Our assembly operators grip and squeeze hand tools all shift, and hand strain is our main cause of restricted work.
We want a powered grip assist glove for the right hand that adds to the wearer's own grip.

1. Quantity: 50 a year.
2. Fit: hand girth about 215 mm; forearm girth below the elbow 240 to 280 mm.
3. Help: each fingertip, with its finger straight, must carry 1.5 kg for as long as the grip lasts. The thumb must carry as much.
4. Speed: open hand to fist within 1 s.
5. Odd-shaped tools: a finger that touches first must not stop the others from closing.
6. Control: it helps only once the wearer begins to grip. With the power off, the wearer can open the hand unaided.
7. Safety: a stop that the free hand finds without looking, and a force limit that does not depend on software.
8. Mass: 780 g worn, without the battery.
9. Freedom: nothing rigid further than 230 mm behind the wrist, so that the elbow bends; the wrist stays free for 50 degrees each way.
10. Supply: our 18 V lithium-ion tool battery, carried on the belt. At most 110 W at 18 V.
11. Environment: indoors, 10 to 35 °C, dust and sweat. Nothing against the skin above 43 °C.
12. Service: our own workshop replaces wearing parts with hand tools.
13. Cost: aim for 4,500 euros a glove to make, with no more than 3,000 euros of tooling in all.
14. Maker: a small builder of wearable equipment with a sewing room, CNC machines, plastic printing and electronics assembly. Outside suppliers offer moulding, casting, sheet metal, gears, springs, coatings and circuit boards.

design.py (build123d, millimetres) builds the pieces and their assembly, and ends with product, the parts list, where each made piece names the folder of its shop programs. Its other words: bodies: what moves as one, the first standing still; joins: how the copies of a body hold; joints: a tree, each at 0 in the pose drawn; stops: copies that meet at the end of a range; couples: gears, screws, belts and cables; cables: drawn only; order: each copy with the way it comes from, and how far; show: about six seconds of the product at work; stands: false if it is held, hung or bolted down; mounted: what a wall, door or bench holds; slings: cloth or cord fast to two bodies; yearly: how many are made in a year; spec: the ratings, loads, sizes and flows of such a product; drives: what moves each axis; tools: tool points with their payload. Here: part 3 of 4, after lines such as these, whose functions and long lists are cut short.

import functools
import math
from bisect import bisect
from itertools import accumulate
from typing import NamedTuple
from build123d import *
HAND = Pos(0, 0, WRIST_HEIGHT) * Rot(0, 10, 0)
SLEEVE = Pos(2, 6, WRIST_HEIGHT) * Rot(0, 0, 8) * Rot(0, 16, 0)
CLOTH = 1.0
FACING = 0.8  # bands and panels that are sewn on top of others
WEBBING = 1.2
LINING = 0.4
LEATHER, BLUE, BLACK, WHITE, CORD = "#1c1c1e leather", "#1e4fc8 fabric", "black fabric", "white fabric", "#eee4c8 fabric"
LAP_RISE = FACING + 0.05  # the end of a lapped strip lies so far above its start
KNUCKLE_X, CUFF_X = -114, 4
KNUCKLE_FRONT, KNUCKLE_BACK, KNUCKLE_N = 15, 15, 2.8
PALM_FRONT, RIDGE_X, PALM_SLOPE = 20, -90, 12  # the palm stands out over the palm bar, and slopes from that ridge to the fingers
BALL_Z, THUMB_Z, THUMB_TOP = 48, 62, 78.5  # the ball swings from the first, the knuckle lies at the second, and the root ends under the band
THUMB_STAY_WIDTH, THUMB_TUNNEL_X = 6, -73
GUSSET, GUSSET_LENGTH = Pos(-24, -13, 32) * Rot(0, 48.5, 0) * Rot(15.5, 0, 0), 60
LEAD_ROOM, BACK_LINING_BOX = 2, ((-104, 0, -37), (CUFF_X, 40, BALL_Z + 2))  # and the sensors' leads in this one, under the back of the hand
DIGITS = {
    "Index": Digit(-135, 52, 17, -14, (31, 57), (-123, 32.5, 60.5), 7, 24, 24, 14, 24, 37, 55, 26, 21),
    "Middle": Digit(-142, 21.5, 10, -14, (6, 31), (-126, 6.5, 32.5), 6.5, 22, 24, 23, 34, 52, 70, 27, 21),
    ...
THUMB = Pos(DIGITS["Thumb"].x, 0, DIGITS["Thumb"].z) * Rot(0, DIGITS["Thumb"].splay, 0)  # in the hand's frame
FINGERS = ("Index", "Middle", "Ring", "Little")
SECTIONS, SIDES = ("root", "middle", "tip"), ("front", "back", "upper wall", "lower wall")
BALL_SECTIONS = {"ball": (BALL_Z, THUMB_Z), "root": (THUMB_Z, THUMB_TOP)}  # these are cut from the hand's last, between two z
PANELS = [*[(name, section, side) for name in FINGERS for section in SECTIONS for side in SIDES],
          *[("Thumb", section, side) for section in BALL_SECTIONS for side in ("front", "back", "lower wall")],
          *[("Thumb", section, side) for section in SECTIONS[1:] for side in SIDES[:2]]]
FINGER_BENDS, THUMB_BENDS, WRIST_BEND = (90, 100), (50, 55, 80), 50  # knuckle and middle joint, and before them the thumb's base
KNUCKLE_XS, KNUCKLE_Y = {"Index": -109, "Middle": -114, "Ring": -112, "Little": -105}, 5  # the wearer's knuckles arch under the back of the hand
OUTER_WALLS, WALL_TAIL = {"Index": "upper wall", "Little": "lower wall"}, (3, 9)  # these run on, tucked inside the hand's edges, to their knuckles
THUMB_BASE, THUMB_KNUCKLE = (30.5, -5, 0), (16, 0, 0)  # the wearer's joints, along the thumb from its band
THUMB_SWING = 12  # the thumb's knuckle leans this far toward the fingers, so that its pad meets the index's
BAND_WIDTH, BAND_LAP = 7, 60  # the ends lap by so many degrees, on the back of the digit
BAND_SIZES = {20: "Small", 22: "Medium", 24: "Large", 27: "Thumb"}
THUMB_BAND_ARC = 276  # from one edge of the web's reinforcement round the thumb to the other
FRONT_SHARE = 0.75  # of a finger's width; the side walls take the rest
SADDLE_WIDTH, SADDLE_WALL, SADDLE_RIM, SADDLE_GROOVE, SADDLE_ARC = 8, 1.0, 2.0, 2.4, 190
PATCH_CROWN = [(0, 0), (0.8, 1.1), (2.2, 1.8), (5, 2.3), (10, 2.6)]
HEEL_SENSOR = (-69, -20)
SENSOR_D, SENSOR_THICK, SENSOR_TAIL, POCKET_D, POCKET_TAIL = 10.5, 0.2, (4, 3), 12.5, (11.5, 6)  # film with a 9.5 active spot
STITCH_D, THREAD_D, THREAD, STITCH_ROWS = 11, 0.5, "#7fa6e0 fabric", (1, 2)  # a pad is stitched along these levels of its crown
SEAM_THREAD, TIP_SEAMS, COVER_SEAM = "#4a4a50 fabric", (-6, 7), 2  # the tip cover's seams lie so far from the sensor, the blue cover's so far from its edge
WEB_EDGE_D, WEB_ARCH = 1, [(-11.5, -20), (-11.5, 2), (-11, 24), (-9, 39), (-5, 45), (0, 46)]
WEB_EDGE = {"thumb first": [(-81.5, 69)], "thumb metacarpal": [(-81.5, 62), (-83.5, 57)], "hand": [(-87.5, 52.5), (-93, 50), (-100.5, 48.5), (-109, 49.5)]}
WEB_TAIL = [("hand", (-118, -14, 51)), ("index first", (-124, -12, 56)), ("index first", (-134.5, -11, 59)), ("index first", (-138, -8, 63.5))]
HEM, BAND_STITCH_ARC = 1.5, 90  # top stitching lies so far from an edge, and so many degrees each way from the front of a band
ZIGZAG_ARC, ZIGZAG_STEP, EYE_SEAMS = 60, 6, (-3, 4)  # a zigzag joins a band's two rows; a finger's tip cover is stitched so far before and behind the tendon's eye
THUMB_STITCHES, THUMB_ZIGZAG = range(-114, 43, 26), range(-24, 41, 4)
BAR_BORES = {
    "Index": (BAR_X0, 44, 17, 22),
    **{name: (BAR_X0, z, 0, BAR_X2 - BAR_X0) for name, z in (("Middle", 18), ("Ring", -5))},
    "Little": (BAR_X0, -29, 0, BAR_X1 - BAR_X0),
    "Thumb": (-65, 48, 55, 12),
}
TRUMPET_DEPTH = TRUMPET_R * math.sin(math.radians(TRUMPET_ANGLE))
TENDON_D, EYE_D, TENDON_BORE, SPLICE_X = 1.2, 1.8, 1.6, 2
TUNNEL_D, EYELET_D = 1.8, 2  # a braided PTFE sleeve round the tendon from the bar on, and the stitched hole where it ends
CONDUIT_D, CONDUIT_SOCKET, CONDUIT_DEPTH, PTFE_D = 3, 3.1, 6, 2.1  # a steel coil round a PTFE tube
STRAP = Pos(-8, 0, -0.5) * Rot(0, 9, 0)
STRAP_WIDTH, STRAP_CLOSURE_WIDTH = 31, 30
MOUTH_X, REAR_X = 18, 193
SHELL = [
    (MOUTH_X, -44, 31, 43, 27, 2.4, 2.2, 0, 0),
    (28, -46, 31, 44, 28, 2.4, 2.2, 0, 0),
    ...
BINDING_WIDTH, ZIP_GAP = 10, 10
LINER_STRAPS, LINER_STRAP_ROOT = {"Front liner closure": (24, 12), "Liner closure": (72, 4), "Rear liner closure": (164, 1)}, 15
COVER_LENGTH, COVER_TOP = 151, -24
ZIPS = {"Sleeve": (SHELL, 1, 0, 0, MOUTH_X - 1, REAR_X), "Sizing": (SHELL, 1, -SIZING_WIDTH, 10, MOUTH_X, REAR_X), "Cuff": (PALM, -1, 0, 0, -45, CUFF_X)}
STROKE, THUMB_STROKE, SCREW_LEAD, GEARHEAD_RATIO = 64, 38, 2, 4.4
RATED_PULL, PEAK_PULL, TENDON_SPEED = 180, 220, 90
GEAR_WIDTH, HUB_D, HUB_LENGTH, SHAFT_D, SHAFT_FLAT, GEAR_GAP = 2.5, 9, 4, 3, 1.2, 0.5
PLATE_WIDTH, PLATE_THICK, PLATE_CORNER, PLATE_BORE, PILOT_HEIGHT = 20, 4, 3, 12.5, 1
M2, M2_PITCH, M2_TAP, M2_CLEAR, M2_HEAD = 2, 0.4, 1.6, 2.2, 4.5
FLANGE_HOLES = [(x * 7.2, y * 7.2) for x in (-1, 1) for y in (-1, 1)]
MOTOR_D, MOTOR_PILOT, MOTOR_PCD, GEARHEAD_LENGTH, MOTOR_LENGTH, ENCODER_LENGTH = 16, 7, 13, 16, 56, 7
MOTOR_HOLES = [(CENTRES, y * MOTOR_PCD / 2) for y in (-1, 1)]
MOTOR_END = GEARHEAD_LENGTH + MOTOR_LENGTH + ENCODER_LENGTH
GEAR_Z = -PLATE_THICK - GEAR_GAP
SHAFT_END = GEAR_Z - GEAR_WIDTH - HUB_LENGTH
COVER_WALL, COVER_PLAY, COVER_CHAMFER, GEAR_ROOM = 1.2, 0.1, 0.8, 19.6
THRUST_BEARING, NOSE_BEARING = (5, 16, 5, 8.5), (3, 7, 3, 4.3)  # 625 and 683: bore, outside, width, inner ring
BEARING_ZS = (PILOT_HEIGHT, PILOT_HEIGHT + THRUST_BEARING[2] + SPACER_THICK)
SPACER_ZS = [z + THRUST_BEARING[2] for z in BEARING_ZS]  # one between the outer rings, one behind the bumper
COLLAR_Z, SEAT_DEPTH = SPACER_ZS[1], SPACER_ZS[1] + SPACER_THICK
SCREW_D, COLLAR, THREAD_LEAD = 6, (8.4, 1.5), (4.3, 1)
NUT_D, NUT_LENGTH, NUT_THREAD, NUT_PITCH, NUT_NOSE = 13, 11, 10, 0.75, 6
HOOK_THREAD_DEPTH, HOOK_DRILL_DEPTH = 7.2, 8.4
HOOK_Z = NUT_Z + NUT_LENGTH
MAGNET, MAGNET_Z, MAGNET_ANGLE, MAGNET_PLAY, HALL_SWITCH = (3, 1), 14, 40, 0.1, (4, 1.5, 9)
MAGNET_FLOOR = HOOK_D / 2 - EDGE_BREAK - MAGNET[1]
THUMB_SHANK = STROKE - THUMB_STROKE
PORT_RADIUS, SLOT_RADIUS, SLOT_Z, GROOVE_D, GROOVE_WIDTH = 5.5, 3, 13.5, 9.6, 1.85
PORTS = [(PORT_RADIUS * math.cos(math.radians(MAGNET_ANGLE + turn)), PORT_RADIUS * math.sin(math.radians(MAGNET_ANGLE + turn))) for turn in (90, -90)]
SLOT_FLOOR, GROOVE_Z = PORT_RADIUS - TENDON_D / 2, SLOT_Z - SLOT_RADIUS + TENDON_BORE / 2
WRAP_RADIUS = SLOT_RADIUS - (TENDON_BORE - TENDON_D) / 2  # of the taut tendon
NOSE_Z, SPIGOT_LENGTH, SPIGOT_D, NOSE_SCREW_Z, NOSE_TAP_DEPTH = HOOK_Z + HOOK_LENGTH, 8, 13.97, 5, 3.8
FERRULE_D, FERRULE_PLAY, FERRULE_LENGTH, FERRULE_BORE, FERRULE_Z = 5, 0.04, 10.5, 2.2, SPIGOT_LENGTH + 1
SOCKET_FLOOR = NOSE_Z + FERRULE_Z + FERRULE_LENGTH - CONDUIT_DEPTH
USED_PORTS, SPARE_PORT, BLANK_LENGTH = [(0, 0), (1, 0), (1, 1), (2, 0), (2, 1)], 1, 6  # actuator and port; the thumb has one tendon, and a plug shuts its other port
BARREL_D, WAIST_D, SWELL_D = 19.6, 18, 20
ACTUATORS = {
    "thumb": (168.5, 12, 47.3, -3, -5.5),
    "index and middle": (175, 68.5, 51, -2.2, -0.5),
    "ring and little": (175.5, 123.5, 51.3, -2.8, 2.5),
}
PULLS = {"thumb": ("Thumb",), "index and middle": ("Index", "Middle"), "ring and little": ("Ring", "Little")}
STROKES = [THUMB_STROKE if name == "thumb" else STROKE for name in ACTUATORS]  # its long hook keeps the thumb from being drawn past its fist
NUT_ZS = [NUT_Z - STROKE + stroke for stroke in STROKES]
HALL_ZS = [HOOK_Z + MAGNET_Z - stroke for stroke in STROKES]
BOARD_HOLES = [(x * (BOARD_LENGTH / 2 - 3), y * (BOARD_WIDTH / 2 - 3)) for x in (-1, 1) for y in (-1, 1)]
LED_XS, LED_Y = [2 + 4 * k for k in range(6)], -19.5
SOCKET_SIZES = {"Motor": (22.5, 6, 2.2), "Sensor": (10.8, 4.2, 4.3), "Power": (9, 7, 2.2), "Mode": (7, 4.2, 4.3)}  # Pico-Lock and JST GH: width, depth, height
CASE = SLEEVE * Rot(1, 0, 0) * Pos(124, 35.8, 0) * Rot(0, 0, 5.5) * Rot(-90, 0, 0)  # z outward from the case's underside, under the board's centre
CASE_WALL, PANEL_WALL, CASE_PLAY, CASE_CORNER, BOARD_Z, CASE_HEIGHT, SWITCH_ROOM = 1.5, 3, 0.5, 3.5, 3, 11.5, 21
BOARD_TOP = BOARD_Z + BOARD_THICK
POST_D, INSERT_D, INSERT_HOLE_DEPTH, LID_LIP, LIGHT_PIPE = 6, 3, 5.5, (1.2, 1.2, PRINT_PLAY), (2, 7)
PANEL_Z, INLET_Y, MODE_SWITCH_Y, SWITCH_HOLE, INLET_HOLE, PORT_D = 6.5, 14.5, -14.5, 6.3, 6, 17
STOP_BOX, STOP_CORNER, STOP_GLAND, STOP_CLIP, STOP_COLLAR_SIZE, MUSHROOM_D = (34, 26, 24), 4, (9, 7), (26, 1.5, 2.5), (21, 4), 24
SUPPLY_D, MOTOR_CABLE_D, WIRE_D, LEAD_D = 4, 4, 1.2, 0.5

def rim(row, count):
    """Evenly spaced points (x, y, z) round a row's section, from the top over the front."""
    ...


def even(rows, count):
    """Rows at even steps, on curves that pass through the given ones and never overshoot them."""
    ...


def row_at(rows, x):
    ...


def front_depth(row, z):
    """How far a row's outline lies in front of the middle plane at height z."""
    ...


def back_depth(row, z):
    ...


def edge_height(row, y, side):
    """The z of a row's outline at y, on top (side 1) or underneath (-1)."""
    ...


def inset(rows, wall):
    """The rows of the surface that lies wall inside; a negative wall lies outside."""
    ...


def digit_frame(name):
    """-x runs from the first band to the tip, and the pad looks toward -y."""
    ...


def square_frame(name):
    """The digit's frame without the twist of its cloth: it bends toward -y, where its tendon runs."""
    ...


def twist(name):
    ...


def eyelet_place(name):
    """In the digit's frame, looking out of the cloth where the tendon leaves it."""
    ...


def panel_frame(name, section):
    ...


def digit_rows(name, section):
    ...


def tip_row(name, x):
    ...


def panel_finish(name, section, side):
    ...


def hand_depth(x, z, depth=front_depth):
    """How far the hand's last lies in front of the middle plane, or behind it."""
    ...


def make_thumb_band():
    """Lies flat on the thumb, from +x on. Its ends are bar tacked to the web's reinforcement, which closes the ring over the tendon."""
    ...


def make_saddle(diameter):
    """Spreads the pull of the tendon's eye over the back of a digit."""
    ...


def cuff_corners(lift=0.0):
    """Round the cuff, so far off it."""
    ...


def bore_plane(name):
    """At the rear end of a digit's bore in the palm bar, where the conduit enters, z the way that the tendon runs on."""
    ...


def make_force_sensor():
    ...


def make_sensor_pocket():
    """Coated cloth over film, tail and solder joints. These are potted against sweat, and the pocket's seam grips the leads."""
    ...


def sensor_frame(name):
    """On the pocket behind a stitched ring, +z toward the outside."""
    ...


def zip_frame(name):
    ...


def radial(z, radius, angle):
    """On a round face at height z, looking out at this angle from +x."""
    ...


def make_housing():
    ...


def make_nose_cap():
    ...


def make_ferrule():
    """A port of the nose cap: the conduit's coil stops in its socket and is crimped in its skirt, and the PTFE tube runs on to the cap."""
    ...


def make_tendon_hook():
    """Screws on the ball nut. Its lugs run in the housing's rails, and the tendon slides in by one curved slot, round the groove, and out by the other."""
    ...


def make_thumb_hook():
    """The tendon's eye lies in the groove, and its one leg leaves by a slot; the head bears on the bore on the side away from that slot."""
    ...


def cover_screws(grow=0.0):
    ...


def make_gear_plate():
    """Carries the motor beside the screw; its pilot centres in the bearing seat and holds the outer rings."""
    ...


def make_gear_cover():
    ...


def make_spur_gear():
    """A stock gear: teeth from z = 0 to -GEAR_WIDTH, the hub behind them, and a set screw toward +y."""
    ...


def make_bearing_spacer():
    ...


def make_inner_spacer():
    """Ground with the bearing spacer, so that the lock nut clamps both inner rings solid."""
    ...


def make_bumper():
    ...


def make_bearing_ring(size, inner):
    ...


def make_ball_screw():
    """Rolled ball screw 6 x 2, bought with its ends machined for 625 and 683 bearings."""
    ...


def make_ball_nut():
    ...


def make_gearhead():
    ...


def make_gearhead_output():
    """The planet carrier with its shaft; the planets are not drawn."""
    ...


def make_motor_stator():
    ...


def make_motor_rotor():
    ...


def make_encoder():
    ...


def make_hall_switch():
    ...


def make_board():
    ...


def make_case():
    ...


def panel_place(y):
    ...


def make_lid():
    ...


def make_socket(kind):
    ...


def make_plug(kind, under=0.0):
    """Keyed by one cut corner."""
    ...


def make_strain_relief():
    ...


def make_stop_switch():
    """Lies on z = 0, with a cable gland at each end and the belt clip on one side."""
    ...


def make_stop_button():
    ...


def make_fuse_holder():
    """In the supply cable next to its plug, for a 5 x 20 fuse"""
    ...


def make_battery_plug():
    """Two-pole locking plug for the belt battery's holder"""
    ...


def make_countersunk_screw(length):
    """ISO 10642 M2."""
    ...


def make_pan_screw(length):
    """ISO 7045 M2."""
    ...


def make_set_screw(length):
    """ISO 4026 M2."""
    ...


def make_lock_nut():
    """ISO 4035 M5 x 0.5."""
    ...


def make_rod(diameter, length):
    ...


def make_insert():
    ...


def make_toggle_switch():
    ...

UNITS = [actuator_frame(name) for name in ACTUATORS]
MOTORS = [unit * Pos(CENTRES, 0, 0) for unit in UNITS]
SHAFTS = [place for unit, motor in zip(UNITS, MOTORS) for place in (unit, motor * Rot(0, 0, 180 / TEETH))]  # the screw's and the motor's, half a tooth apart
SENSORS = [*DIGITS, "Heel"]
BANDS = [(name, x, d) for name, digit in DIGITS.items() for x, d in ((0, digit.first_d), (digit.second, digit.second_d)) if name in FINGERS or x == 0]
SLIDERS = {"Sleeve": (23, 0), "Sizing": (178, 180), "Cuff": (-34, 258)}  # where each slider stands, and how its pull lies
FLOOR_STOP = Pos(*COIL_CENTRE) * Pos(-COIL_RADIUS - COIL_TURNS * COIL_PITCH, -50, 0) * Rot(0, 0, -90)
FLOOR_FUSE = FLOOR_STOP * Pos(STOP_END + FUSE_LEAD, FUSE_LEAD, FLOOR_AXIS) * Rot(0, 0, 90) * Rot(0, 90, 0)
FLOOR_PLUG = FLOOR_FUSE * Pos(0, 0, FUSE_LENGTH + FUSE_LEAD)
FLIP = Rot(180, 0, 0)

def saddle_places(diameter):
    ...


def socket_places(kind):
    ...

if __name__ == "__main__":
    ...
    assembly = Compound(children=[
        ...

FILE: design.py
        HAND * THUMB * Plane.YZ.location * Rot(0, 0, 90 - THUMB_BAND_ARC / 2) * make_thumb_band(),  # Thumb guide band-1
        *[place * make_saddle(20) for place in saddle_places(20)],  # Small saddle
        *[place * make_saddle(22) for place in saddle_places(22)],  # Medium saddle
        *[place * make_saddle(24) for place in saddle_places(24)],  # Large saddle
        *[sensor_frame(name) * make_force_sensor() for name in SENSORS],  # Force sensor
        *[sensor_frame(name) * make_sensor_pocket() for name in SENSORS],  # Sensor pocket
        # Actuators
        *[unit * make_housing() for unit in UNITS],  # Housing
        *[unit * Pos(0, 0, NOSE_Z) * make_nose_cap() for unit in UNITS],  # Nose cap
        *[UNITS[k] * Pos(*PORTS[port], NOSE_Z + FERRULE_Z) * make_ferrule() for k, port in USED_PORTS],  # Ferrule
        UNITS[0] * Pos(*PORTS[SPARE_PORT], NOSE_Z + FERRULE_Z) * make_rod(FERRULE_D - FERRULE_PLAY, BLANK_LENGTH),  # Blanking plug-1
        *[unit * radial(NOSE_Z + NOSE_SCREW_Z, SWELL_D / 2, angle) * make_countersunk_screw(6) for unit in UNITS for angle in (90, 270)],  # Nose screw
        *[unit * Pos(0, 0, NOSE_Z) * make_bearing_ring(NOSE_BEARING, False) for unit in UNITS],  # Nose bearing outer ring
        *[unit * Pos(0, 0, NOSE_Z) * make_bearing_ring(NOSE_BEARING, True) for unit in UNITS],  # Nose bearing inner ring
        *[unit * make_ball_screw() for unit in UNITS],  # Ball screw
        *[unit * Pos(0, 0, z) * make_ball_nut() for unit, z in zip(UNITS, NUT_ZS)],  # Ball nut
        UNITS[0] * Pos(0, 0, HOOK_Z - THUMB_SHANK) * make_thumb_hook(),  # Thumb hook-1
        *[unit * Pos(0, 0, HOOK_Z) * make_tendon_hook() for unit in UNITS[1:]],  # Tendon hook
        *[unit * radial(HOOK_Z + MAGNET_Z, MAGNET_FLOOR, MAGNET_ANGLE) * make_rod(*MAGNET) for unit in UNITS],  # Magnet
        *[unit * Pos(0, 0, z) * Rot(0, 0, MAGNET_ANGLE) * make_hall_switch() for unit, z in zip(UNITS, HALL_ZS)],  # Hall switch
        *[unit * Pos(0, 0, SEAT_DEPTH) * make_bumper() for unit in UNITS],  # Bumper
        *[unit * Pos(0, 0, z) * make_bearing_ring(THRUST_BEARING, False) for unit in UNITS for z in BEARING_ZS],  # Thrust bearing outer ring
        *[unit * Pos(0, 0, z) * make_bearing_ring(THRUST_BEARING, True) for unit in UNITS for z in BEARING_ZS],  # Thrust bearing inner ring
        *[unit * Pos(0, 0, z) * make_bearing_spacer() for unit in UNITS for z in SPACER_ZS],  # Bearing spacer
        *[unit * Pos(0, 0, SPACER_ZS[0]) * make_inner_spacer() for unit in UNITS],  # Inner spacer
        *[unit * Pos(0, 0, BEARING_ZS[0]) * FLIP * make_lock_nut() for unit in UNITS],  # Lock nut
        *[unit * make_gear_plate() for unit in UNITS],  # Gear plate
        *[unit * Pos(x, y, -PLATE_THICK) * FLIP * make_countersunk_screw(8) for unit in UNITS for x, y in FLANGE_HOLES],  # Flange screw
        *[unit * Pos(x, y, -PLATE_THICK) * FLIP * make_countersunk_screw(6) for unit in UNITS for x, y in MOTOR_HOLES],  # Motor screw
        *[motor * make_gearhead() for motor in MOTORS],  # Gearhead
        *[shaft * make_gearhead_output() for shaft in SHAFTS[1::2]],  # Gearhead output
        *[motor * make_motor_stator() for motor in MOTORS],  # Motor stator
        *[motor * make_motor_rotor() for motor in MOTORS],  # Motor rotor
        *[motor * make_encoder() for motor in MOTORS],  # Encoder
        *[shaft * Pos(0, 0, GEAR_Z) * make_spur_gear() for shaft in SHAFTS],  # Spur gear
        *[shaft * radial(SHAFT_END + HUB_LENGTH / 2, SHAFT_FLAT + 3, 90) * make_set_screw(3) for shaft in SHAFTS],  # Set screw
        *[unit * make_gear_cover() for unit in UNITS],  # Gear cover
        *[unit * place * make_pan_screw(4) for unit in UNITS for place in cover_screws(COVER_PLAY + COVER_WALL)],  # Cover screw
        # Control case
        CASE * make_case(),  # Case-1
        CASE * make_lid(),  # Lid-1
        CASE * Pos(0, 0, BOARD_Z) * make_board(),  # Control board-1
        *[CASE * Pos(x, y, BOARD_TOP) * FLIP * make_insert() for x, y in BOARD_HOLES],  # Insert
        *[CASE * Pos(x, y, 0) * FLIP * make_countersunk_screw(8) for x, y in BOARD_HOLES],  # Case screw
        *[CASE * Pos(x, LED_Y, CASE_HEIGHT + CASE_WALL - LIGHT_PIPE[1]) * make_rod(*LIGHT_PIPE) for x in LED_XS],  # Light pipe
        *[place * make_socket("Motor") for place in socket_places("Motor")],  # Motor socket
        *[place * make_plug("Motor") for place in socket_places("Motor")],  # Motor plug
        *[place * make_socket("Sensor") for place in socket_places("Sensor")],  # Sensor socket
        *[place * make_plug("Sensor") for place in socket_places("Sensor")],  # Sensor plug
        *[place * make_socket("Power") for place in socket_places("Power")],  # Power socket
        *[place * make_plug("Power") for place in socket_places("Power")],  # Power plug
        *[place * make_socket("Mode") for place in socket_places("Mode")],  # Mode socket
        *[place * make_plug("Mode") for place in socket_places("Mode")],  # Mode plug
        CASE * panel_place(MODE_SWITCH_Y) * make_toggle_switch(),  # Mode switch-1
        CASE * panel_place(INLET_Y) * make_strain_relief(),  # Strain relief-1
        FLOOR_STOP * make_stop_switch(),  # Stop switch-1
        FLOOR_STOP * Pos(0, 0, STOP_BOX[2] + STOP_COLLAR_SIZE[1]) * make_stop_button(),  # Stop button-1
        FLOOR_FUSE * make_fuse_holder(),  # Fuse holder-1
        FLOOR_PLUG * make_battery_plug(),  # Battery plug-1
    ])


# ---- The product
GEAR_MOTOR = "brushless planetary gear motor 16 mm, 18 V 60 W, 10.9 mNm/A, 4.4:1, with Hall sensors, encoder and thermistor"
ZIP = "coil zip size 5, open end, with slider, cut to length"
STOP_SWITCH = "in-line emergency stop switch with belt clip, latching mushroom, twist to release, 1 NC, 24 V 10 A"
BALL_SCREW = "ball screw 6 x 2 with round nut, ends machined"


def spot(frame, *point):
    return [round(v, 2) for v in (frame * Pos(*point)).position]


def way(frame, *direction):
    return [round(v, 5) for v in ((frame * Pos(*direction)).position - frame.position).normalized()]


def nth(piece, k, each=1):
    """The copies of a piece that belong to the k-th actuator."""
    return [f"{piece}-{k * each + i + 1}" for i in range(each)]


def ferrules(k):
    return [f"Ferrule-{i + 1}" for i, (unit, _) in enumerate(USED_PORTS) if unit == k]


def band_copy(name, x):
    diameter = next(d for n, at, d in BANDS if (n, at) == (name, x))
    return f"{BAND_SIZES[diameter]} guide band-{[b[:2] for b in BANDS if b[2] == diameter].index((name, x)) + 1}"


def saddle_copy(name):
    diameter = DIGITS[name].second_d
    return f"{BAND_SIZES[diameter]} saddle-{[n for n, d in DIGITS.items() if d.second_d == diameter].index(name) + 1}"


def panels(name, section):
    return {side: f"{name} {section} {side}-1" for n, s, side in PANELS if (n, s) == (name, section)}


def made(name, material, finish, **more):
    return {name: {"folder": name.lower().replace(" ", "_"), "material": material, "finish": finish, **more}}


def cloth(name, finish):
    return made(name, "leather" if finish == LEATHER else "fabric", finish)


def bought(name, article, finish, material, grams, **more):
    return {name: {"bought": article, "finish": finish, "material": material, "grams": grams, **more}}


def thread(male, d, pitch, start, end):
    return {"male": male, "d": d, "pitch": pitch, "from": list(start), "to": list(end)}


pieces = {}
for entry in (
    *[cloth(" ".join(panel), panel_finish(*panel)) for panel in PANELS],
    *[cloth(name, LEATHER) for name in ("Palm", "Palm strip", "Heel patch", "Web reinforcement")],
    *[cloth(name, BLUE) for name in ("Hand back", "Thumb gusset", "Edge gusset", "Cover")],
    cloth("Quirk", WHITE),
    *[cloth(name, BLACK) for name in ("Liner front", "Liner back", "Shell front", "Sizing band", "Under panel", "Shell back", "Lower case panel",
                                      "Upper case panel", "Binding", "Rear gusset", "Actuator pocket", "Pocket strap", "Case pocket", "Anchor strap", "Wrist strap",
                                      "Conduit sheath", "Palm stay", "Thumb stay front", "Thumb stay back", "Palm lining", "Back lining", "Liner tongue", "Sensor pocket")],
    *[cloth(f"{size} guide band", BLACK) for size in BAND_SIZES.values()],
    *[made(f"{size} saddle", "PA12", "black plastic") for size in ("Small", "Medium", "Large")],
    *[made(name, "PA12", "black plastic") for name in ("Palm bar", "Case", "Lid")],
    made("Lamp window", "PVC", "clear"),
    made("Pad", "foam", "dark grey foam"),
    made("Bumper", "rubber NBR", "black rubber"),
    made("Housing", "aluminium 7075-T6", "#1c2fb0 anodised aluminium"),
    made("Nose cap", "aluminium 6061-T6", "aluminium"),
    *[made(name, "aluminium 7075-T6", "dark grey anodised aluminium", threads=[thread(False, NUT_THREAD, NUT_PITCH, (0, 0, 0), (0, 0, HOOK_THREAD_DEPTH))])
      for name in ("Tendon hook", "Thumb hook")],
    *[made(name, "stainless steel 303", "stainless steel") for name in ("Ferrule", "Bearing spacer", "Inner spacer")],
    made("Gear plate", "aluminium 7075-T6", "aluminium"),
    made("Gear cover", "aluminium 7075-T6", "aluminium"),
    made("Control board", "FR4", "#1440a0 plastic"),
    bought("Gearhead", GEAR_MOTOR, "steel", "steel", 14, threads=[thread(False, M2, M2_PITCH, (0, y, 0), (0, y, 4)) for _, y in MOTOR_HOLES]),
    bought("Gearhead output", GEAR_MOTOR, "steel", "steel", 9),
    bought("Motor stator", GEAR_MOTOR, "blackened steel", "steel", 46),
    bought("Motor rotor", GEAR_MOTOR, "steel", "steel", 12),
    bought("Encoder", GEAR_MOTOR, "grey plastic", "PBT-GF30", 3),
    bought("Ball screw", BALL_SCREW, "steel", "bearing steel 100Cr6", 25,
           threads=[thread(True, THRUST_BEARING[0], 0.5, (0, 0, GEAR_Z + THREAD_LEAD[1]), (0, 0, BEARING_ZS[0] + 1))]),
    bought("Ball nut", BALL_SCREW, "steel", "bearing steel 100Cr6", 10,
           threads=[thread(True, NUT_THREAD, NUT_PITCH, (0, 0, NUT_LENGTH), (0, 0, NUT_LENGTH + NUT_NOSE))]),
    bought("Spur gear", "stock spur gear, module 0.5, 36 teeth, bore 3, with a tapped hub", "steel", "steel C45", 6.5,
           threads=[thread(False, M2, M2_PITCH, *[(0, d / 2, -GEAR_WIDTH - HUB_LENGTH / 2) for d in (HUB_D, SHAFT_D)])]),
    bought("Blanking plug", "blanking plug for a 5 mm hole", "black plastic", "PA6", 0.1),
    bought("Hall switch", "Hall switch 3.3 V, for round housings, with three leads", "black plastic", "PBT-GF30", 0.2),
    bought("Force sensor", "film force sensor 9.5 mm, 110 N, rim trimmed", "clear", "PET", 0.1),
    bought("Hook and loop", "hook and loop tape 30 wide, mated pair", BLACK, "fabric", 3.8),
    bought("Anchor closure", "hook and loop tape 16 wide, mated pair, trimmed", BLACK, "fabric", 0.5),
    *[bought(name, "hook and loop tape 25 wide, mated pair", BLACK, "fabric", grams) for name, grams in zip(LINER_STRAPS, (1.2, 1.6, 2))],
    bought("Case patch", "hook and loop tape 38 wide, mated pair, one half self-adhesive", BLACK, "fabric", 2),
    bought("End cap", "crimp-on end cap for 3 mm conduit", "brass", "brass", 0.25),
    bought("Light pipe", "light pipe 2 x 7", "clear", "PC", 0.03),
    *[bought(f"{name} zip", ZIP, "black plastic", "PA6", round((x1 - x0) / 70, 1)) for name, (*_, x0, x1) in ZIPS.items()],
    bought("Zip slider", ZIP, "black paint", "zinc", 1.2),
    bought("Zip pull", ZIP, "black paint", "zinc", 0.9),
    *[bought(f"{kind} {part}", f"{article} {part}", finish, "PBT-GF30", 0.4) for part in ("socket", "plug") for kind, article, finish in (
        ("Motor", "Pico-Lock 1.5 mm 12-way 2 A", "black plastic"), ("Sensor", "JST GH 6-way 1 A", "white plastic"),
        ("Power", "Pico-Lock 2.0 mm 2-way 6.5 A", "black plastic"), ("Mode", "JST GH 3-way 1 A", "white plastic"))],
    bought("Strain relief", "cable grommet with strain relief, for 4 mm cable in a 6 mm hole", "black rubber", "rubber", 0.5),
    bought("Stop switch", STOP_SWITCH, "yellow plastic", "PA6-GF30", 18),
    bought("Stop button", STOP_SWITCH, "red plastic", "PA6", 3),
    bought("Fuse holder", "in-line fuse holder with fuse 5 x 20, 8 A", "black plastic", "PA6", 5),
    bought("Battery plug", "locking plug, 2 poles, 24 V 10 A", "black plastic", "PA6-GF30", 7),
    *[{name: {"bought": article}} for name, article in (
        ("Thrust bearing outer ring", "BEARING 625"), ("Thrust bearing inner ring", "BEARING 625"), ("Nose bearing outer ring", "BEARING 683"),
        ("Nose bearing inner ring", "BEARING 683"),
        ("Lock nut", "ISO4035 M5x0.5"), ("Flange screw", "ISO10642 M2x8"), ("Case screw", "ISO10642 M2x8"), ("Motor screw", "ISO10642 M2x6"),
        ("Nose screw", "ISO10642 M2x6"), ("Cover screw", "ISO7045 M2x4"),
        ("Set screw", "ISO4026 M2x3"), ("Insert", "INSERT M2x4"), ("Magnet", "MAGNET 3x1"), ("Mode switch", "SWITCH toggle"))],
):
    pieces.update(entry)

# The sleeve stands still. The wearer's wrist and finger joints are the hinges, and the cloth folds over them.
QUIRKS, END_CAPS = nth("Quirk", 0, len(FINGERS) - 1), nth("End cap", 0, len(DIGITS))
HOOKS = ["Thumb hook-1", *nth("Tendon hook", 0, len(ACTUATORS) - 1)]
BACK_PANELS = ["Lower case panel-1", "Lamp window-1", "Upper case panel-1"]
bodies = {
    "sleeve": ["Liner front-1", "Liner back-1", "Anchor closure-1"],
    "hand": ["Palm-1", "Palm stay-1", "Palm lining-1", "Hand back-1", "Back lining-1", "Web reinforcement-1", "Edge gusset-1", *QUIRKS, "Palm strip-1", "Heel patch-1", "Palm bar-1", *END_CAPS,
             "Wrist strap-1", "Hook and loop-1", "Conduit sheath-1", "Cuff zip-1", "Zip slider-3", "Zip pull-3", "Force sensor-6", "Sensor pocket-6"],
    "thumb metacarpal": ["Thumb stay front-1", "Thumb stay back-1"],
}
BALL = panels("Thumb", "ball")
joints = [{"name": "wrist", "type": "hinge", "on": "sleeve", "moves": "hand", "at": spot(HAND, (CUFF_X + MOUTH_X) / 2, 0, 0), "axis": way(HAND, 0, 0, 1),
           "range": [-WRIST_BEND, WRIST_BEND], "flexes": "Anchor strap-1", "holds_by": "hand"},
          # The thumb's base is a saddle joint. This is its opposition across the palm; the wearer also spreads the thumb in the palm's plane
          {"name": "thumb base", "type": "hinge", "on": "hand", "moves": "thumb metacarpal", "at": spot(HAND * THUMB, *THUMB_BASE),
           "axis": way(HAND * THUMB, 0, 0, 1), "range": [0, THUMB_BENDS[0]], "flexes": BALL["front"]}]
slings = [["Anchor strap-1", "sleeve", "hand"], *[[copy, "hand", "thumb metacarpal"] for copy in BALL.values()], ["Thumb gusset-1", "hand", "thumb first"]]
couples = [{"follows": "thumb base", "drive": "thumb", "ratio": THUMB_BENDS[0] / THUMB_STROKE, "cable": True}]
stops, drives, tools = [], [], []
# Liner and shell are sewn along their undersides only. Two zips and the liner's closures open the sleeve to the arm, and lay actuators and case bare.
# The palm and the back of the hand are not sewn together along the cuff zip, which opens the cuff to the heel of the hand.
seams = [
    ("Liner front-1", "Liner back-1"), ("Liner tongue-1", "Liner front-1"),
    *[(f"{name}-1", half) for name in LINER_STRAPS for half in ("Liner back-1", "Liner front-1")],  # hooks on the back half, loops on the front; they part
    *[("Under panel-1", panel) for panel in ("Shell front-1", "Shell back-1", "Lower case panel-1", "Cover-1")], ("Cover-1", "Shell front-1"),
    *[("Binding-1", panel) for panel in ("Shell front-1", "Under panel-1", "Shell back-1")],
    *[("Shell back-1", panel) for panel in BACK_PANELS], *zip(BACK_PANELS, BACK_PANELS[1:]),
    *[("Rear gusset-1", panel) for panel in ("Liner front-1", "Liner back-1", "Shell front-1", "Under panel-1", *BACK_PANELS)],
    *[("Sleeve zip-1", panel) for panel in ("Sizing band-1", "Shell back-1", "Upper case panel-1")],
    ("Sizing zip-1", "Shell front-1"), ("Sizing zip-1", "Sizing band-1"), ("Cuff zip-1", "Palm-1"), ("Cuff zip-1", "Hand back-1"),
    ("Case pocket-1", "Liner back-1"), ("Case patch-1", "Case pocket-1"),
    *[(copy, "Palm-1") for copy in ("Hand back-1", "Thumb gusset-1", "Edge gusset-1", *QUIRKS, "Palm strip-1", "Heel patch-1", "Palm stay-1",
                                    "Palm lining-1", "Conduit sheath-1", "Wrist strap-1")],
    ("Web reinforcement-1", "Palm-1"), ("Web reinforcement-1", "Hand back-1"), ("Index root upper wall-1", "Web reinforcement-1"),
    ("Thumb gusset-1", "Thumb guide band-1"),
    (BALL["front"], "Palm-1"), (BALL["back"], "Hand back-1"), (BALL["lower wall"], "Web reinforcement-1"), ("Thumb stay front-1", "Thumb stay back-1"),
    *[(copy, f"Thumb stay {'back' if side == 'back' else 'front'}-1") for section in BALL_SECTIONS for side, copy in panels("Thumb", section).items()],
    *[(BALL[side], BALL["lower wall"]) for side in SIDES[:2]],
    ("Palm bar-1", "Palm stay-1"), ("Sensor pocket-6", "Palm stay-1"), ("Back lining-1", "Hand back-1"),
    ("Anchor closure-1", "Anchor strap-1"), ("Anchor closure-1", "Liner front-1"),  # one half is sewn to each, and they part to change the glove
    ("Anchor strap-1", "Palm bar-1"),
    ("Hook and loop-1", "Wrist strap-1"),  # one half is sewn to each end, and they part to open the cuff
]
joins = [
    *[[f"Force sensor-{k + 1}", f"Sensor pocket-{k + 1}", "glue"] for k in range(len(SENSORS))],
    *[[f"Insert-{k + 1}", "Lid-1", "press"] for k in range(len(BOARD_HOLES))],  # knurled, and melted in
    *[[cap, "Palm bar-1", "glue"] for cap in END_CAPS],
    ["Blanking plug-1", "Nose cap-1", "glue"],
    *[[f"Light pipe-{k + 1}", "Lid-1", "glue"] for k in range(len(LED_XS))],
    # The plugs latch in their sockets
    *[join for kind in SOCKET_SIZES for k in range(len(socket_places(kind)))
      for join in ([f"{kind} socket-{k + 1}", "Control board-1", "solder"], [f"{kind} plug-{k + 1}", f"{kind} socket-{k + 1}", "press"])],
    ["Case pocket-1", "Case-1", "clamp"], ["Case patch-1", "Case-1", "glue"],
]

for k, (name, d) in enumerate(DIGITS.items()):
    digit, frame = name.lower(), digit_frame(name)
    root, middle, tip = (panels(name, section) for section in SECTIONS)
    first, second, square = f"{digit} first", f"{digit} second", square_frame(name)
    outer_bands = [band_copy(name, d.second)] if name in FINGERS else []
    bodies[first] = [band_copy(name, 0)]
    bodies[second] = [*tip.values(), *outer_bands, saddle_copy(name), f"Force sensor-{k + 1}", f"Sensor pocket-{k + 1}"]
    if name in FINGERS:
        base, knuckle, knuckle_axis, ranges = "hand", spot(HAND, KNUCKLE_XS[name], KNUCKLE_Y, sum(d.foot) / 2), way(HAND, 0, 0, 1), FINGER_BENDS
    else:
        base, knuckle = "thumb metacarpal", spot(frame, *THUMB_KNUCKLE)
        knuckle_axis, ranges = way(frame * Rot(THUMB_SWING - d.roll, 0, 0), 0, 0, 1), THUMB_BENDS[1:]
    middle_joint = spot(square, (BAND_WIDTH / 2 + SPLICE_X - d.saddle) / 2, 0, 0)  # half way from the first band to the tendon's eye
    # All panels of a section fold, not only the one named, and the thumb's middle joint is its end joint
    joints += [
        {"name": f"{digit} knuckle", "type": "hinge", "on": base, "moves": first, "at": knuckle, "axis": knuckle_axis, "range": [0, ranges[0]],
         "flexes": root[OUTER_WALLS.get(name, "lower wall") if name in FINGERS else "front"]},
        {"name": f"{digit} middle joint", "type": "hinge", "on": first, "moves": second, "at": middle_joint,
         "axis": way(square, 0, 0, 1), "range": [0, ranges[1]], "flexes": middle["lower wall" if name in FINGERS else "front"]},
    ]
    slings += [[copy, base, first] for copy in root.values()] + [[copy, first, second] for copy in middle.values()]
    drive, stroke = next((actuator, stroke) for (actuator, pulled), stroke in zip(PULLS.items(), STROKES) if name in pulled)
    # A fist takes up 58 of tendon at the index finger, 65 at the middle, 62 at the ring and 54 at the little finger, and 34 at the thumb.
    # A finger pair's hook moves by the mean of its two legs, 62 at most. The rest of each stroke is for the give of glove and flesh.
    couples += [{"follows": f"{digit} {joint}", "drive": drive, "ratio": angle / stroke, "cable": True}
                for joint, angle in zip(("knuckle", "middle joint"), ranges)]
    tools.append({"on": tip["front"], "at": spot(sensor_frame(name), 0, 0, 0), "payload_kg": 1.5})
    for section in (root, middle, tip):
        seams += [(section[face], copy) for face in ("front", "back")
                  for side, copy in section.items() if "wall" in side] or [(section["front"], section["back"])]
    seams += [(root["front"], "Palm-1"), (root["back"], "Hand back-1")] * (name in FINGERS)
    seams += [(saddle_copy(name), tip["back"]), (f"Sensor pocket-{k + 1}", tip["front"])]
    seams += [(root["lower wall"], hand) for hand, finger in zip([*QUIRKS, "Palm-1"], FINGERS) if finger == name]
    seams += [(bodies[first][0], section[side]) for section in (root, middle) for side in section]
    seams += [(middle[side], tip[side]) for side in tip] + [(band, section["front"]) for band in outer_bands for section in (middle, tip)]

for k, (name, unit, motor, stroke, hook) in enumerate(zip(ACTUATORS, UNITS, MOTORS, STROKES, HOOKS)):
    n, axis = k + 1, way(unit, 0, 0, 1)
    bodies[f"hook {n}"] = [f"Ball nut-{n}", hook, f"Magnet-{n}"]
    bodies[f"screw {n}"] = [f"Ball screw-{n}", *nth("Thrust bearing inner ring", k, 2), f"Inner spacer-{n}", f"Nose bearing inner ring-{n}", f"Lock nut-{n}",
                            f"Spur gear-{2 * n - 1}", f"Set screw-{2 * n - 1}"]
    bodies[f"gearhead output {n}"] = [f"Gearhead output-{n}", f"Spur gear-{2 * n}", f"Set screw-{2 * n}"]
    bodies[f"rotor {n}"] = [f"Motor rotor-{n}"]
    joints += [
        {"name": name, "type": "slide", "on": "sleeve", "moves": f"hook {n}", "at": spot(unit, 0, 0, HOOK_Z), "axis": way(unit, 0, 0, -1),
         "range": [0, stroke]},
        *[{"name": f"{body} {n}", "type": "hinge", "on": "sleeve", "moves": f"{body} {n}", "at": spot(frame, 0, 0, z), "axis": axis}
          for body, frame, z in (("screw", unit, SEAT_DEPTH / 2), ("gearhead output", motor, 0), ("rotor", motor, MOTOR_END / 2))],
    ]
    stops += [{"joint": name, "at": 0, "between": [hook, f"Nose cap-{n}"]},
              {"joint": name, "at": stroke, "between": [f"Ball nut-{n}", f"Bumper-{n}"]}]
    couples += [
        {"follows": f"screw {n}", "drive": name, "ratio": 360 / SCREW_LEAD, "between": [f"Ball screw-{n}", f"Ball nut-{n}"], "unit": True},
        {"follows": f"gearhead output {n}", "drive": f"screw {n}", "ratio": -1, "between": [f"Spur gear-{2 * n}", f"Spur gear-{2 * n - 1}"]},
        {"follows": f"rotor {n}", "drive": f"gearhead output {n}", "ratio": GEARHEAD_RATIO, "between": [f"Motor rotor-{n}", f"Gearhead output-{n}"],
         "unit": True},
    ]
    # 17.8 mNm at the motor's continuous 1.63 A and 21.8 at the drivers' limit of 2 A, through 4.4:1 and a lead of 2 at 74%; 12,000 rpm.
    # Each leg of the cord has half of that pull. At a friction of 0.1 its conduit passes on 76% (middle, ring and little finger: 147 to 161 degrees of bends)
    # or 67% (index, 226): 68 N, 17 from a knuckle, give 1.5 kg at the pad of the longest finger, and 61 N as much at the index's.
    # The thumb, which bears against all four fingers, has its actuator's whole pull: 128 N after its conduit, or 2.5 kg at its pad.
    # Friction helps to hold a grip: once it is made, 0.78 A keep 180 N (1.63 x 74% x 65%). That is 1.2 W and 12 K a motor, with 4 of foam between it and the arm.
    drives.append({"joint": name, "by": [f"Motor stator-{n}", f"Motor rotor-{n}"], "rated": RATED_PULL, "peak": PEAK_PULL, "speed": TENDON_SPEED,
                   "brake": False})
    joins += [
        *[[ferrule, f"Nose cap-{n}", "glue"] for ferrule in ferrules(k)],  # a slip fit with retaining compound
        [f"Nose bearing outer ring-{n}", f"Nose cap-{n}", "glue"], [f"Magnet-{n}", hook, "glue"], [f"Hall switch-{n}", f"Housing-{n}", "glue"],
        [f"Bumper-{n}", f"Bearing spacer-{2 * n}", "glue"],
        [hook, f"Ball nut-{n}", "glue"], [f"Lock nut-{n}", f"Ball screw-{n}", "glue"],  # medium threadlocker, as on all the actuator's screws
        [f"Actuator pocket-{n}", f"Housing-{n}", "clamp"],
    ]
    seams += [(f"Actuator pocket-{n}", "Liner back-1" if ACTUATORS[name][1] > 90 else "Liner front-1"), (f"Pocket strap-{n}", f"Actuator pocket-{n}"),
              (f"Pad-{n}", f"Pocket strap-{n}")]
joins += [[a, b, "sew"] for a, b in seams]


# ---- Order of assembly
def put(copies, frame=None, direction=None, travel=40):
    step = {"put": [copies] if isinstance(copies, str) else copies}
    return {**step, "from": way(frame, *direction), "travel": travel} if frame else step


def wrap(copy):
    return {"put": [copy], "in_place": "wound"}


def group(name, *steps):
    return {"group": name, "steps": list(steps)}


def outward(angle):
    return (math.cos(math.radians(angle)), math.sin(math.radians(angle)), 0)


FRONT, BACK, UP, DOWN, NOSE, REAR = (0, -1, 0), (0, 1, 0), (0, 0, 1), (0, 0, -1), (0, 0, 1), (0, 0, -1)
# With the nose cap off, a hook winds 16 on, out of the housing: its tendon is laid in or changed there, and the eyes are spliced last.
order = []
for k, unit in enumerate(UNITS):
    n = k + 1
    rear_bearing, front_bearing = zip(nth("Thrust bearing outer ring", k, 2), nth("Thrust bearing inner ring", k, 2))
    order += [
        group(f"spindle {n}", put([f"Ball screw-{n}", f"Ball nut-{n}"]), put(HOOKS[k], unit, NOSE, STROKE), put(f"Magnet-{n}", unit, outward(MAGNET_ANGLE)),
              put(f"Bumper-{n}", unit, REAR), put(f"Bearing spacer-{2 * n}", unit, REAR), put(list(front_bearing), unit, REAR),
              put([f"Bearing spacer-{2 * n - 1}", f"Inner spacer-{n}"], unit, REAR),
              put(list(rear_bearing), unit, REAR), put(f"Lock nut-{n}", unit, REAR)),
        group(f"head {n}", put(f"Gear plate-{n}"),
              put([f"{part}-{n}" for part in ("Gearhead", "Gearhead output", "Motor stator", "Motor rotor", "Encoder")], unit, NOSE),
              put(nth("Motor screw", k, 2), unit, REAR)),
        group(f"nose {n}", put(f"Nose cap-{n}"), put(ferrules(k), unit, NOSE), *[put("Blanking plug-1", unit, NOSE)] * (unit is UNITS[0]),
              put([f"Nose bearing outer ring-{n}", f"Nose bearing inner ring-{n}"], unit, REAR)),
        group(f"actuator {n}", put(f"Housing-{n}"), put(f"Hall switch-{n}", unit, outward(MAGNET_ANGLE)), put(f"@spindle {n}", unit, REAR, 130),
              put(f"@head {n}", unit, REAR, 100), put(nth("Flange screw", k, 4), unit, REAR),
              *[step for i in (2 * k, 2 * k + 1) for step in (put(f"Spur gear-{i + 1}", unit, REAR), put(f"Set screw-{i + 1}", SHAFTS[i], outward(90)))],
              put(f"Gear cover-{n}", unit, REAR), *[put(screw, unit, outward(angle)) for screw, angle in zip(nth("Cover screw", k, 2), (180, 0))],
              put(f"@nose {n}", unit, NOSE), *[put(screw, unit, outward(angle)) for screw, angle in zip(nth("Nose screw", k, 2), (90, 270))],
              put(f"Pad-{n}", unit, outward(270)), wrap(f"Pocket strap-{n}"), wrap(f"Actuator pocket-{n}")),
    ]


def put_zip(name):
    n = list(SLIDERS).index(name) + 1
    return put([f"{name} zip-1", f"Zip slider-{n}", f"Zip pull-{n}"], zip_frame(name), UP)


def sockets(part, *kinds):
    return [f"{kind} {part}-{k + 1}" for kind in kinds for k in range(len(socket_places(kind)))]


order += [
    group("board", put("Control board-1"), put(sockets("socket", *SOCKET_SIZES), CASE, UP), put(sockets("plug", "Power", "Mode"), CASE, (1, 0, 0))),
    group("lid", put("Lid-1"), put(nth("Insert", 0, len(BOARD_HOLES)), CASE, DOWN), put(nth("Light pipe", 0, len(LED_XS)), CASE, UP)),
    group("control case", put("Case-1"), put("Mode switch-1", CASE, UP), put("Strain relief-1", CASE, (1, 0, 0)), put("@board", CASE, UP),
          put("@lid", CASE, UP),
          put(nth("Case screw", 0, len(BOARD_HOLES)), CASE, DOWN), put("Case patch-1", CASE, DOWN), wrap("Case pocket-1"),
          put(sockets("plug", "Motor"), CASE, (0, 1, 0)), put(sockets("plug", "Sensor"), CASE, (-1, 0, 0))),
]
order.append(group("bar", put("Palm bar-1"), *[put(cap, HAND, -bore_plane(name).z_dir, 20) for cap, name in zip(END_CAPS, DIGITS)]))
glove = [
    put("Palm-1"), put(["Palm strip-1", "Heel patch-1"], HAND, FRONT), put("Palm stay-1", HAND, BACK), put("Force sensor-6", HAND, BACK),
    put("Sensor pocket-6", HAND, BACK), put("@bar", HAND, BACK), put("Anchor strap-1", HAND, BACK), put("Anchor closure-1", HAND, BACK), put("Palm lining-1", HAND, BACK), put("Back lining-1", HAND, BACK),
    put(QUIRKS, HAND, BACK), put("Hand back-1", HAND, BACK), put("Web reinforcement-1", HAND, UP), put("Edge gusset-1", HAND, DOWN),
    put(BALL["front"], HAND, FRONT), put("Thumb stay front-1", HAND, BACK), put("Thumb stay back-1", HAND, BACK), put(BALL["back"], HAND, BACK),
    put(BALL["lower wall"], HAND, UP),
    *[put(copy, HAND, {"front": FRONT, "back": BACK, "lower wall": (-1, 0, 0)}[side]) for side, copy in panels("Thumb", "root").items()],
    put("Thumb gusset-1", HAND * GUSSET, UP),
]
for k, (name, d) in enumerate(DIGITS.items()):
    frame = digit_frame(name)
    for section in SECTIONS[name == "Thumb" :]:
        first, *others = panels(name, section).items()
        place = panel_frame(name, section)
        inside = [put(f"Force sensor-{k + 1}", frame, BACK), put(f"Sensor pocket-{k + 1}", frame, BACK)] if section == "tip" else []
        order.append(group(f"{name} {section}", put(first[1]), *inside,
                           *[put(copy, place, {"back": BACK, "upper wall": UP, "lower wall": DOWN}[side]) for side, copy in others]))
        glove.append(put(f"@{name} {section}", place, (-1, 0, 0), 90))
        glove += [wrap(band_copy(name, x)) for n, x, _ in BANDS if n == name and section == ("tip" if x else "middle")]
    glove.append(put(saddle_copy(name), frame, BACK))
order += [
    group("glove", *glove, put_zip("Cuff"), put("Conduit sheath-1", HAND, FRONT), wrap("Wrist strap-1"), put("Hook and loop-1", HAND * STRAP, (1, 0, 0))),
    put("Liner front-1"), put("Liner tongue-1", SLEEVE, BACK, 60), put("Liner back-1", SLEEVE, BACK, 60), put([f"{name}-1" for name in LINER_STRAPS], SLEEVE, UP, 60),
    *[put(f"@actuator {k + 1}", unit, outward(90), 60) for k, unit in enumerate(UNITS)], put("@control case", CASE, UP),
    put("Lamp window-1", CASE, UP), put("Under panel-1", SLEEVE, DOWN), put("Shell front-1", SLEEVE, FRONT, 120),
    *[put(panel, SLEEVE, BACK, 120) for panel in ("Shell back-1", "Lower case panel-1", "Upper case panel-1")], put("Sizing band-1", SLEEVE, UP),
    put("Cover-1", SLEEVE, (0, -1, -1)), wrap("Binding-1"), put("Rear gusset-1", SLEEVE, (1, 0, 0)),
    put_zip("Sleeve"), put_zip("Sizing"), put("@glove", HAND, (-1, 0, 0), 60),
    put(["Stop switch-1", "Stop button-1"], Location(), UP), put(["Fuse holder-1", "Battery plug-1"], Location(), UP),
]


# ---- Cables
def run(diameter, finish, *stations):
    """A cable through stations (body, frame, point) or (body, frame, point, heading); where no heading is given it runs from the station before toward the one after."""
    points = [Vector(spot(frame, *point)) for _, frame, point, *_ in stations]
    through = []
    for k, (body, frame, _, *heading) in enumerate(stations):
        chords = [(b - a).normalized() for a, b in zip(points[max(k - 1, 0) : k + 1], points[max(k, 1) : k + 2])]
        through.append([body, list(points[k]), way(frame, *heading[0]) if heading else [round(v, 4) for v in sum(chords, Vector()).normalized()]])
    return {"d": diameter, "finish": finish, "through": through}


def loop(diameter, finish, body, frame, points):
    headings = [tuple(Vector(b) - Vector(a)) for a, b in zip(points[-1:] + points, points[1:] + points[:1])]
    return run(diameter, finish, *[(body, frame, point, heading) for point, heading in zip(points + points[:1], headings + headings[:1])])


# Each conduit: its actuator, its port, and its way (x, y, z in the hand's frame) across the wrist and the palm. None bends tighter than R11.
# Both its ends are crimped, and between them it slides freely in the sheath and under the lining. Its bends hold the length that the wrist
# takes when it is bent back (thumb 17, index 11, middle 10); bent forward, the wrist lets the conduits bow out with their soft sheath
CONDUITS = {
    "Thumb": (0, 0, [(43, -31.5, -12), (27.5, -21, -13.5), (18, -16.5, -16), (7, -15.5, -16), (-22, -16.5, -11.5), (-33, -17, -7), (-43, -17, 8.5), (-52, -16.8, 29)]),
    "Index": (1, 0, [(41, -19.5, -42.5), (35, -20.5, -32), (29.5, -20, -6.5), (6.5, -17.5, 2), (-29, -14.5, 16.5), (-52, -13.8, 27.5), (-61, -15.4, 34.5)]),
    "Middle": (1, 1, [(39.5, -9.5, -39.5), (34.5, -11, -35.5), (22.5, -17.5, -9.5), (9, -17.5, -2.5), (-26.5, -15, 10), (-53, -14, 17)]),
    "Ring": (2, 0, [(37.5, 19.5, -53.5), (23, -8, -31.5), (13, -12.5, -25.5), (2.5, -14, -21.5), (-12.5, -15, -17), (-57.5, -15.5, -6.5)]),
    "Little": (2, 1, [(40, 22, -44), (16.5, -9, -32), (7, -13, -27.5), (-7, -14, -23.5), (-21, -14, -22), (-73.5, -15.5, -29)]),
}
OUTLET_ANGLE, OUTLET_Z = 35, MOTOR_END - ENCODER_LENGTH / 2
HALL_WAY = [(125, 0.3), (100, 0.3), (70, 0.4), (42, 3)]  # angle round the motor, height above it
MOTOR_WAYS = [  # in the sleeve's frame
    [(93, -38.5, -50.5), (88, -18.5, -58.5), (82.5, -2, -59.5), (78, 12, -58.5), (74.5, 25, -54), (78.5, 36, -47), (87.5, 41, -41)],
    [(100.5, 6.5, -62.5), (105.5, 20.5, -62.5), (112, 33, -56.5), (119.5, 43.5, -41.5)],
    [(107, 55, -42), (128, 52.5, -46), (137.5, 49, -42.5), (145, 45.5, -34.5)],
]
SUPPLY_WAY = [(200, 84, 122), (213, 85, 94), (229, 85, 76), (243, 85, 55), (253, 85, 33), (260, 80, 16), (265, 66, 7)]
# Slack for wrist and knuckles: the sensor leads snake over the liner (x, angle from the top toward the back, height above it)
LEAD_LOOP = [(26, 100, 1.2), (29, 114, 1.2), (34, 122, 1.2), (38, 110, 1.2), (41, 86, 1.2), (44, 62, 1.2), (49, 52, 1.2), (54, 64, 1.5), (57, 86, 2),
             (60, 106, 3), (65, 112, 5)]
# The leads on the hand
LEAD_SLEEVE_D, LEAD_WAVES, LEAD_SWING, WAVES_END, LEAD_TACK_X = 1.6, 5, 5, -36, -18
THUMB_LEAD_X, HEEL_LEAD = -68, [(-54, -16.5, -29), (-52, -11, -35.5), (-51, -2, -37.8), (-50, 8, -36.3), (-48, 17, -30.5)]
TO_TIP = (-1, 0, 0)


def bar_bore(name, depth):
    """A station so deep in the digit's bore of the palm bar."""
    return ("hand", HAND * bore_plane(name).location, (0, 0, depth), NOSE)


def conduit_way(name):
    k, port, points = CONDUITS[name]
    ends = [("sleeve", UNITS[k], (*PORTS[port], SOCKET_FLOOR + depth), NOSE) for depth in (0, CONDUIT_DEPTH)]
    return [*ends, *[("sleeve" if point[0] > MOUTH_X + 10 else "hand", HAND, point) for point in points], bar_bore(name, 0), bar_bore(name, CONDUIT_DEPTH)]


def ptfe_way(name):
    """The conduit's tube is longer than its coil, and lines the ferrule, the end cap and the palm bar's bore."""
    k, port, _ = CONDUITS[name]
    return [("sleeve", UNITS[k], (*PORTS[port], NOSE_Z + FERRULE_Z), NOSE), *conduit_way(name), bar_bore(name, BAR_BORES[name][3] - TRUMPET_DEPTH)]


def round_hook(k, port):
    """From the middle of the hook's groove, behind the magnet, to the mouth of the slot at one port."""
    side, radius, z = 1 - 2 * port, (GROOVE_D + TENDON_D) / 2, HOOK_Z + SLOT_Z - WRAP_RADIUS
    y, half_way = math.sqrt(radius**2 - WRAP_RADIUS**2), WRAP_RADIUS * (1 - math.sqrt(0.5))
    stations = (((radius, 0, z), (0, side, 0)), ((WRAP_RADIUS, side * y, z), (-y, side * WRAP_RADIUS, 0)),
                ((half_way, side * PORT_RADIUS, z + half_way), (-1, 0, 1)), *[((0, side * PORT_RADIUS, at), NOSE) for at in (HOOK_Z + SLOT_Z, NOSE_Z - 1)])
    return [(f"hook {k + 1}", UNITS[k] * Rot(0, 0, MAGNET_ANGLE), point, heading) for point, heading in stations]


def tunnel_way(name):
    """From the throat of the bar's bore to the eyelet. Taut, the tendon bears on the first band's rear edge; the soft second band gathers with the cloth."""
    d, frame, under = DIGITS[name], square_frame(name), CLOTH + TUNNEL_D / 2
    first, second = f"{name.lower()} first", f"{name.lower()} second"
    stay = [("thumb metacarpal", HAND, (THUMB_TUNNEL_X, under + LINING - hand_depth(THUMB_TUNNEL_X, THUMB_Z), THUMB_Z))] * (name == "Thumb")
    return [ptfe_way(name)[-1], *stay, (first, frame, (BAND_WIDTH / 2, under - d.first_d / 2, 0), TO_TIP),
            (second, frame, (SPLICE_X - d.saddle + TUNNEL_D / 2, under - d.second_d / 2, 0), TO_TIP)]


def tendon_way(name):
    """From the hook through conduit, palm bar and tunnel, and out through the eyelet to the splice."""
    (k, port, _), d = CONDUITS[name], DIGITS[name]
    splice = (f"{name.lower()} second", square_frame(name), (SPLICE_X - d.saddle, -d.second_d / 2 - EYE_D / 2, 0), FRONT)
    return [*round_hook(k, port), *ptfe_way(name), *tunnel_way(name)[1:], splice]


def tendon(names):
    """One cord slides round the hook between two fingers; the thumb's ends there in an eye."""
    back = [(*station[:3], *[tuple(-v for v in heading) for heading in station[3:]]) for name in names[1:] for station in tendon_way(name)[:0:-1]]
    return run(TENDON_D, CORD, *back, *tendon_way(names[0]))


def hook_eye():
    """Spliced round the groove of the thumb's hook, so that nothing slides there."""
    radius = (GROOVE_D + EYE_D) / 2
    return loop(EYE_D, CORD, "hook 1", UNITS[0] * Pos(0, 0, HOOK_Z + GROOVE_Z - EYE_D / 2),
                [(radius * math.cos(k * math.pi / 6), radius * math.sin(k * math.pi / 6), 0) for k in range(12)])


def tendon_eye(name):
    """The spliced eye: it leaves the pad side, and lies in the saddle's groove."""
    d = DIGITS[name]
    points = []
    for angle in range(0, 360, 30):
        turn = angle + twist(name)
        lift = SADDLE_WALL + 0.05 if 60 < turn % 360 < 300 else 0.1 + 0.4 * (angle != 0)
        radius = d.second_d / 2 + EYE_D / 2 + lift
        points.append((SPLICE_X * {0: 1, 30: 0.4, 330: 0.4}.get(angle, 0) - d.saddle, -radius * math.cos(math.radians(turn)),
                       radius * math.sin(math.radians(turn))))
    return loop(EYE_D, CORD, f"{name.lower()} second", digit_frame(name), points)


def eyelet(name):
    """Satin stitch round the hole, which also holds the tunnel's end."""
    radius = (EYELET_D + THREAD_D) / 2
    return loop(THREAD_D, SEAM_THREAD, f"{name.lower()} second", digit_frame(name) * eyelet_place(name),
                [(radius * math.cos(k * math.pi / 3), radius * math.sin(k * math.pi / 3), 0) for k in range(6)])


def stitched_ring(name):
    turns = [(STITCH_D / 2 * math.cos(k * math.pi / 4), STITCH_D / 2 * math.sin(k * math.pi / 4)) for k in range(8)]
    if name == "Heel":
        return loop(THREAD_D, THREAD, "hand", HAND,
                    [(HEEL_SENSOR[0] + x, -PALM_FRONT - PATCH_CROWN[-1][1] - THREAD_D / 2, HEEL_SENSOR[1] + z) for x, z in turns])
    d = DIGITS[name]
    return loop(THREAD_D, THREAD, f"{name.lower()} second", digit_frame(name),
                [(x - d.sensor, -front_depth(tip_row(name, x - d.sensor), z) - THREAD_D / 2, z) for x, z in turns])


def tip_seam(name, offset):
    d = DIGITS[name]
    x, z0, z1, front, *form = tip_row(name, offset - d.sensor)
    row = (x, z0 - THREAD_D / 4, z1 + THREAD_D / 4, front + THREAD_D / 4, *form)
    middle, reach_z = (z0 + z1) / 2, (z1 - z0) / 2 if name == "Thumb" else FRONT_SHARE * d.second_d / 2
    return run(THREAD_D, SEAM_THREAD, *[(f"{name.lower()} second", digit_frame(name), (x, -front_depth(row, z), z))
                                        for z in (middle + reach_z * math.sin(math.radians(angle)) for angle in range(-80, 81, 20))])


def on_band(name, x, diameter, angle, off):
    """A stitch on a guide band, so many degrees from its front and so far off its middle."""
    rise = LAP_RISE * math.sin(math.radians(max(angle + BAND_LAP / 2, 0) / 2)) ** 2 * (name in FINGERS)
    frame = digit_frame(name) if name in FINGERS else HAND * THUMB
    return (f"{name.lower()} {'second' if x else 'first'}", frame * Rot(angle, 0, 0), (off - x, -diameter / 2 - FACING - THREAD_D / 4 - rise, 0), DOWN)


def band_stitches(name, x, diameter, side):
    """Along one edge of a guide band, where it is sewn to the digit's front."""
    angles = range(-BAND_STITCH_ARC, BAND_STITCH_ARC + 1, BAND_STITCH_ARC // 2) if name in FINGERS else THUMB_STITCHES
    return run(THREAD_D, SEAM_THREAD, *[on_band(name, x, diameter, angle, side * (BAND_WIDTH / 2 - HEM)) for angle in angles])


def band_zigzag(name, x, diameter):
    """Between a band's two rows of stitches, across its front."""
    angles = range(-ZIGZAG_ARC, ZIGZAG_ARC + 1, ZIGZAG_STEP) if name in FINGERS else THUMB_ZIGZAG
    return run(THREAD_D, SEAM_THREAD, *[on_band(name, x, diameter, angle, (-1) ** k * (BAND_WIDTH / 2 - HEM - THREAD_D)) for k, angle in enumerate(angles)])


def web_edge():
    """From the back seam of the thumb over its band, down to the web and along to the index finger."""
    radii = [row_at(digit_rows("Thumb", "middle"), x)[3] for x, _ in WEB_ARCH]
    arch = [("thumb first", HAND * THUMB * Rot(angle, 0, 0), (x, -radius, 0)) for (x, angle), radius in zip(WEB_ARCH, radii)]
    ball = [(body, HAND, (x, -hand_depth(x, z), z)) for body, points in WEB_EDGE.items() for x, z in points]
    return run(WEB_EDGE_D, SEAM_THREAD, *arch, *ball, *[(body, HAND, point) for body, point in WEB_TAIL])


def strap_seam():
    """Across the wrist strap, where it is sewn to the cuff."""
    (y0, z0), (y1, z1) = cuff_corners(WEBBING + THREAD_D / 2)[1:3]
    return run(THREAD_D, SEAM_THREAD, *[("hand", HAND * STRAP, (side * (STRAP_WIDTH / 2 - HEM), (y0 + y1) / 2, (z0 + z1) / 2)) for side in (-1, 1)])


def binding_seam():
    row = inset([row_at(SHELL, MOUTH_X + BINDING_WIDTH / 2), row_at(SHELL, MOUTH_X + BINDING_WIDTH)], -WEBBING - THREAD_D / 4)[0]
    return run(THREAD_D, SEAM_THREAD, *[("sleeve", SLEEVE, (MOUTH_X - 1 + BINDING_WIDTH - HEM, y, z)) for _, y, z in rim(row, 32)[3:-1]])


def cover_seam():
    z = COVER_TOP - COVER_SEAM
    return run(THREAD_D, THREAD, *[("sleeve", SLEEVE, (x, -front_depth(row_at(SHELL, x), z) - FACING - THREAD_D, z)) for x in range(36, 180, 10)])


def shell_seam(finish, points, side, height=0.0):
    """Top stitching through points (x, y), on top of the shell (side 1) or underneath (-1), and so far off it."""
    rows = inset(even(SHELL, 200), -height - THREAD_D / 4)
    return run(THREAD_D, finish, *[("sleeve", SLEEVE, (x, y, edge_height(min(rows, key=lambda row: abs(row[0] - x)), y, side))) for x, y in points])


def under_back(x, z, body="hand"):
    """A station between the back of the hand and its lining."""
    return (body, HAND, (x, hand_depth(x, z, back_depth) - CLOTH - LEAD_ROOM / 2, z))


def sleeved_way(name, apart=0.0):
    """From a sensor's tail to the back lining, against the cloth: along the side of the digit, where its middle joint neither stretches nor shortens."""
    body = "hand" if name == "Heel" else f"{name.lower()} second"
    side, under = 1 if name == "Little" else -1, CLOTH + LEAD_SLEEVE_D / 2
    stations = [(body, sensor_frame(name), (SENSOR_D / 2 + 1, apart, SENSOR_THICK + LEAD_D / 2), (1, 0, 0)),
                (body, sensor_frame(name), (POCKET_TAIL[0], side * POCKET_TAIL[1] / 2 + apart, -LINING))]
    if name == "Heel":
        return [*stations, *[("hand", HAND, (x + apart, y, z)) for x, y, z in HEEL_LEAD]]
    d = DIGITS[name]
    places = ((body, SPLICE_X + 2 - d.saddle, d.second_d, -35), (body, 1 - d.second / 2, (d.first_d + d.second_d) / 2, 0), (f"{name.lower()} first", BAND_WIDTH / 2, d.first_d, 20))
    stations += [(on, square_frame(name) * Rot(-side * angle, 0, 0), (x, apart, side * (diameter / 2 - under))) for on, x, diameter, angle in places]
    if name == "Thumb":
        return [*stations, under_back(THUMB_LEAD_X + apart, THUMB_Z, "thumb metacarpal"), under_back(THUMB_LEAD_X + apart, BACK_LINING_BOX[1][2])]
    z = d.foot[side > 0] - side * (LEAD_SWING + apart)
    web = (d.web[0], KNUCKLE_Y + 2, d.web[1 + (side > 0)] - side * (under + 2 + apart))
    return [*stations, ("hand", HAND, web), ("hand", HAND, (KNUCKLE_X, KNUCKLE_BACK - under - 1, z)), under_back(BACK_LINING_BOX[0][0], z)]
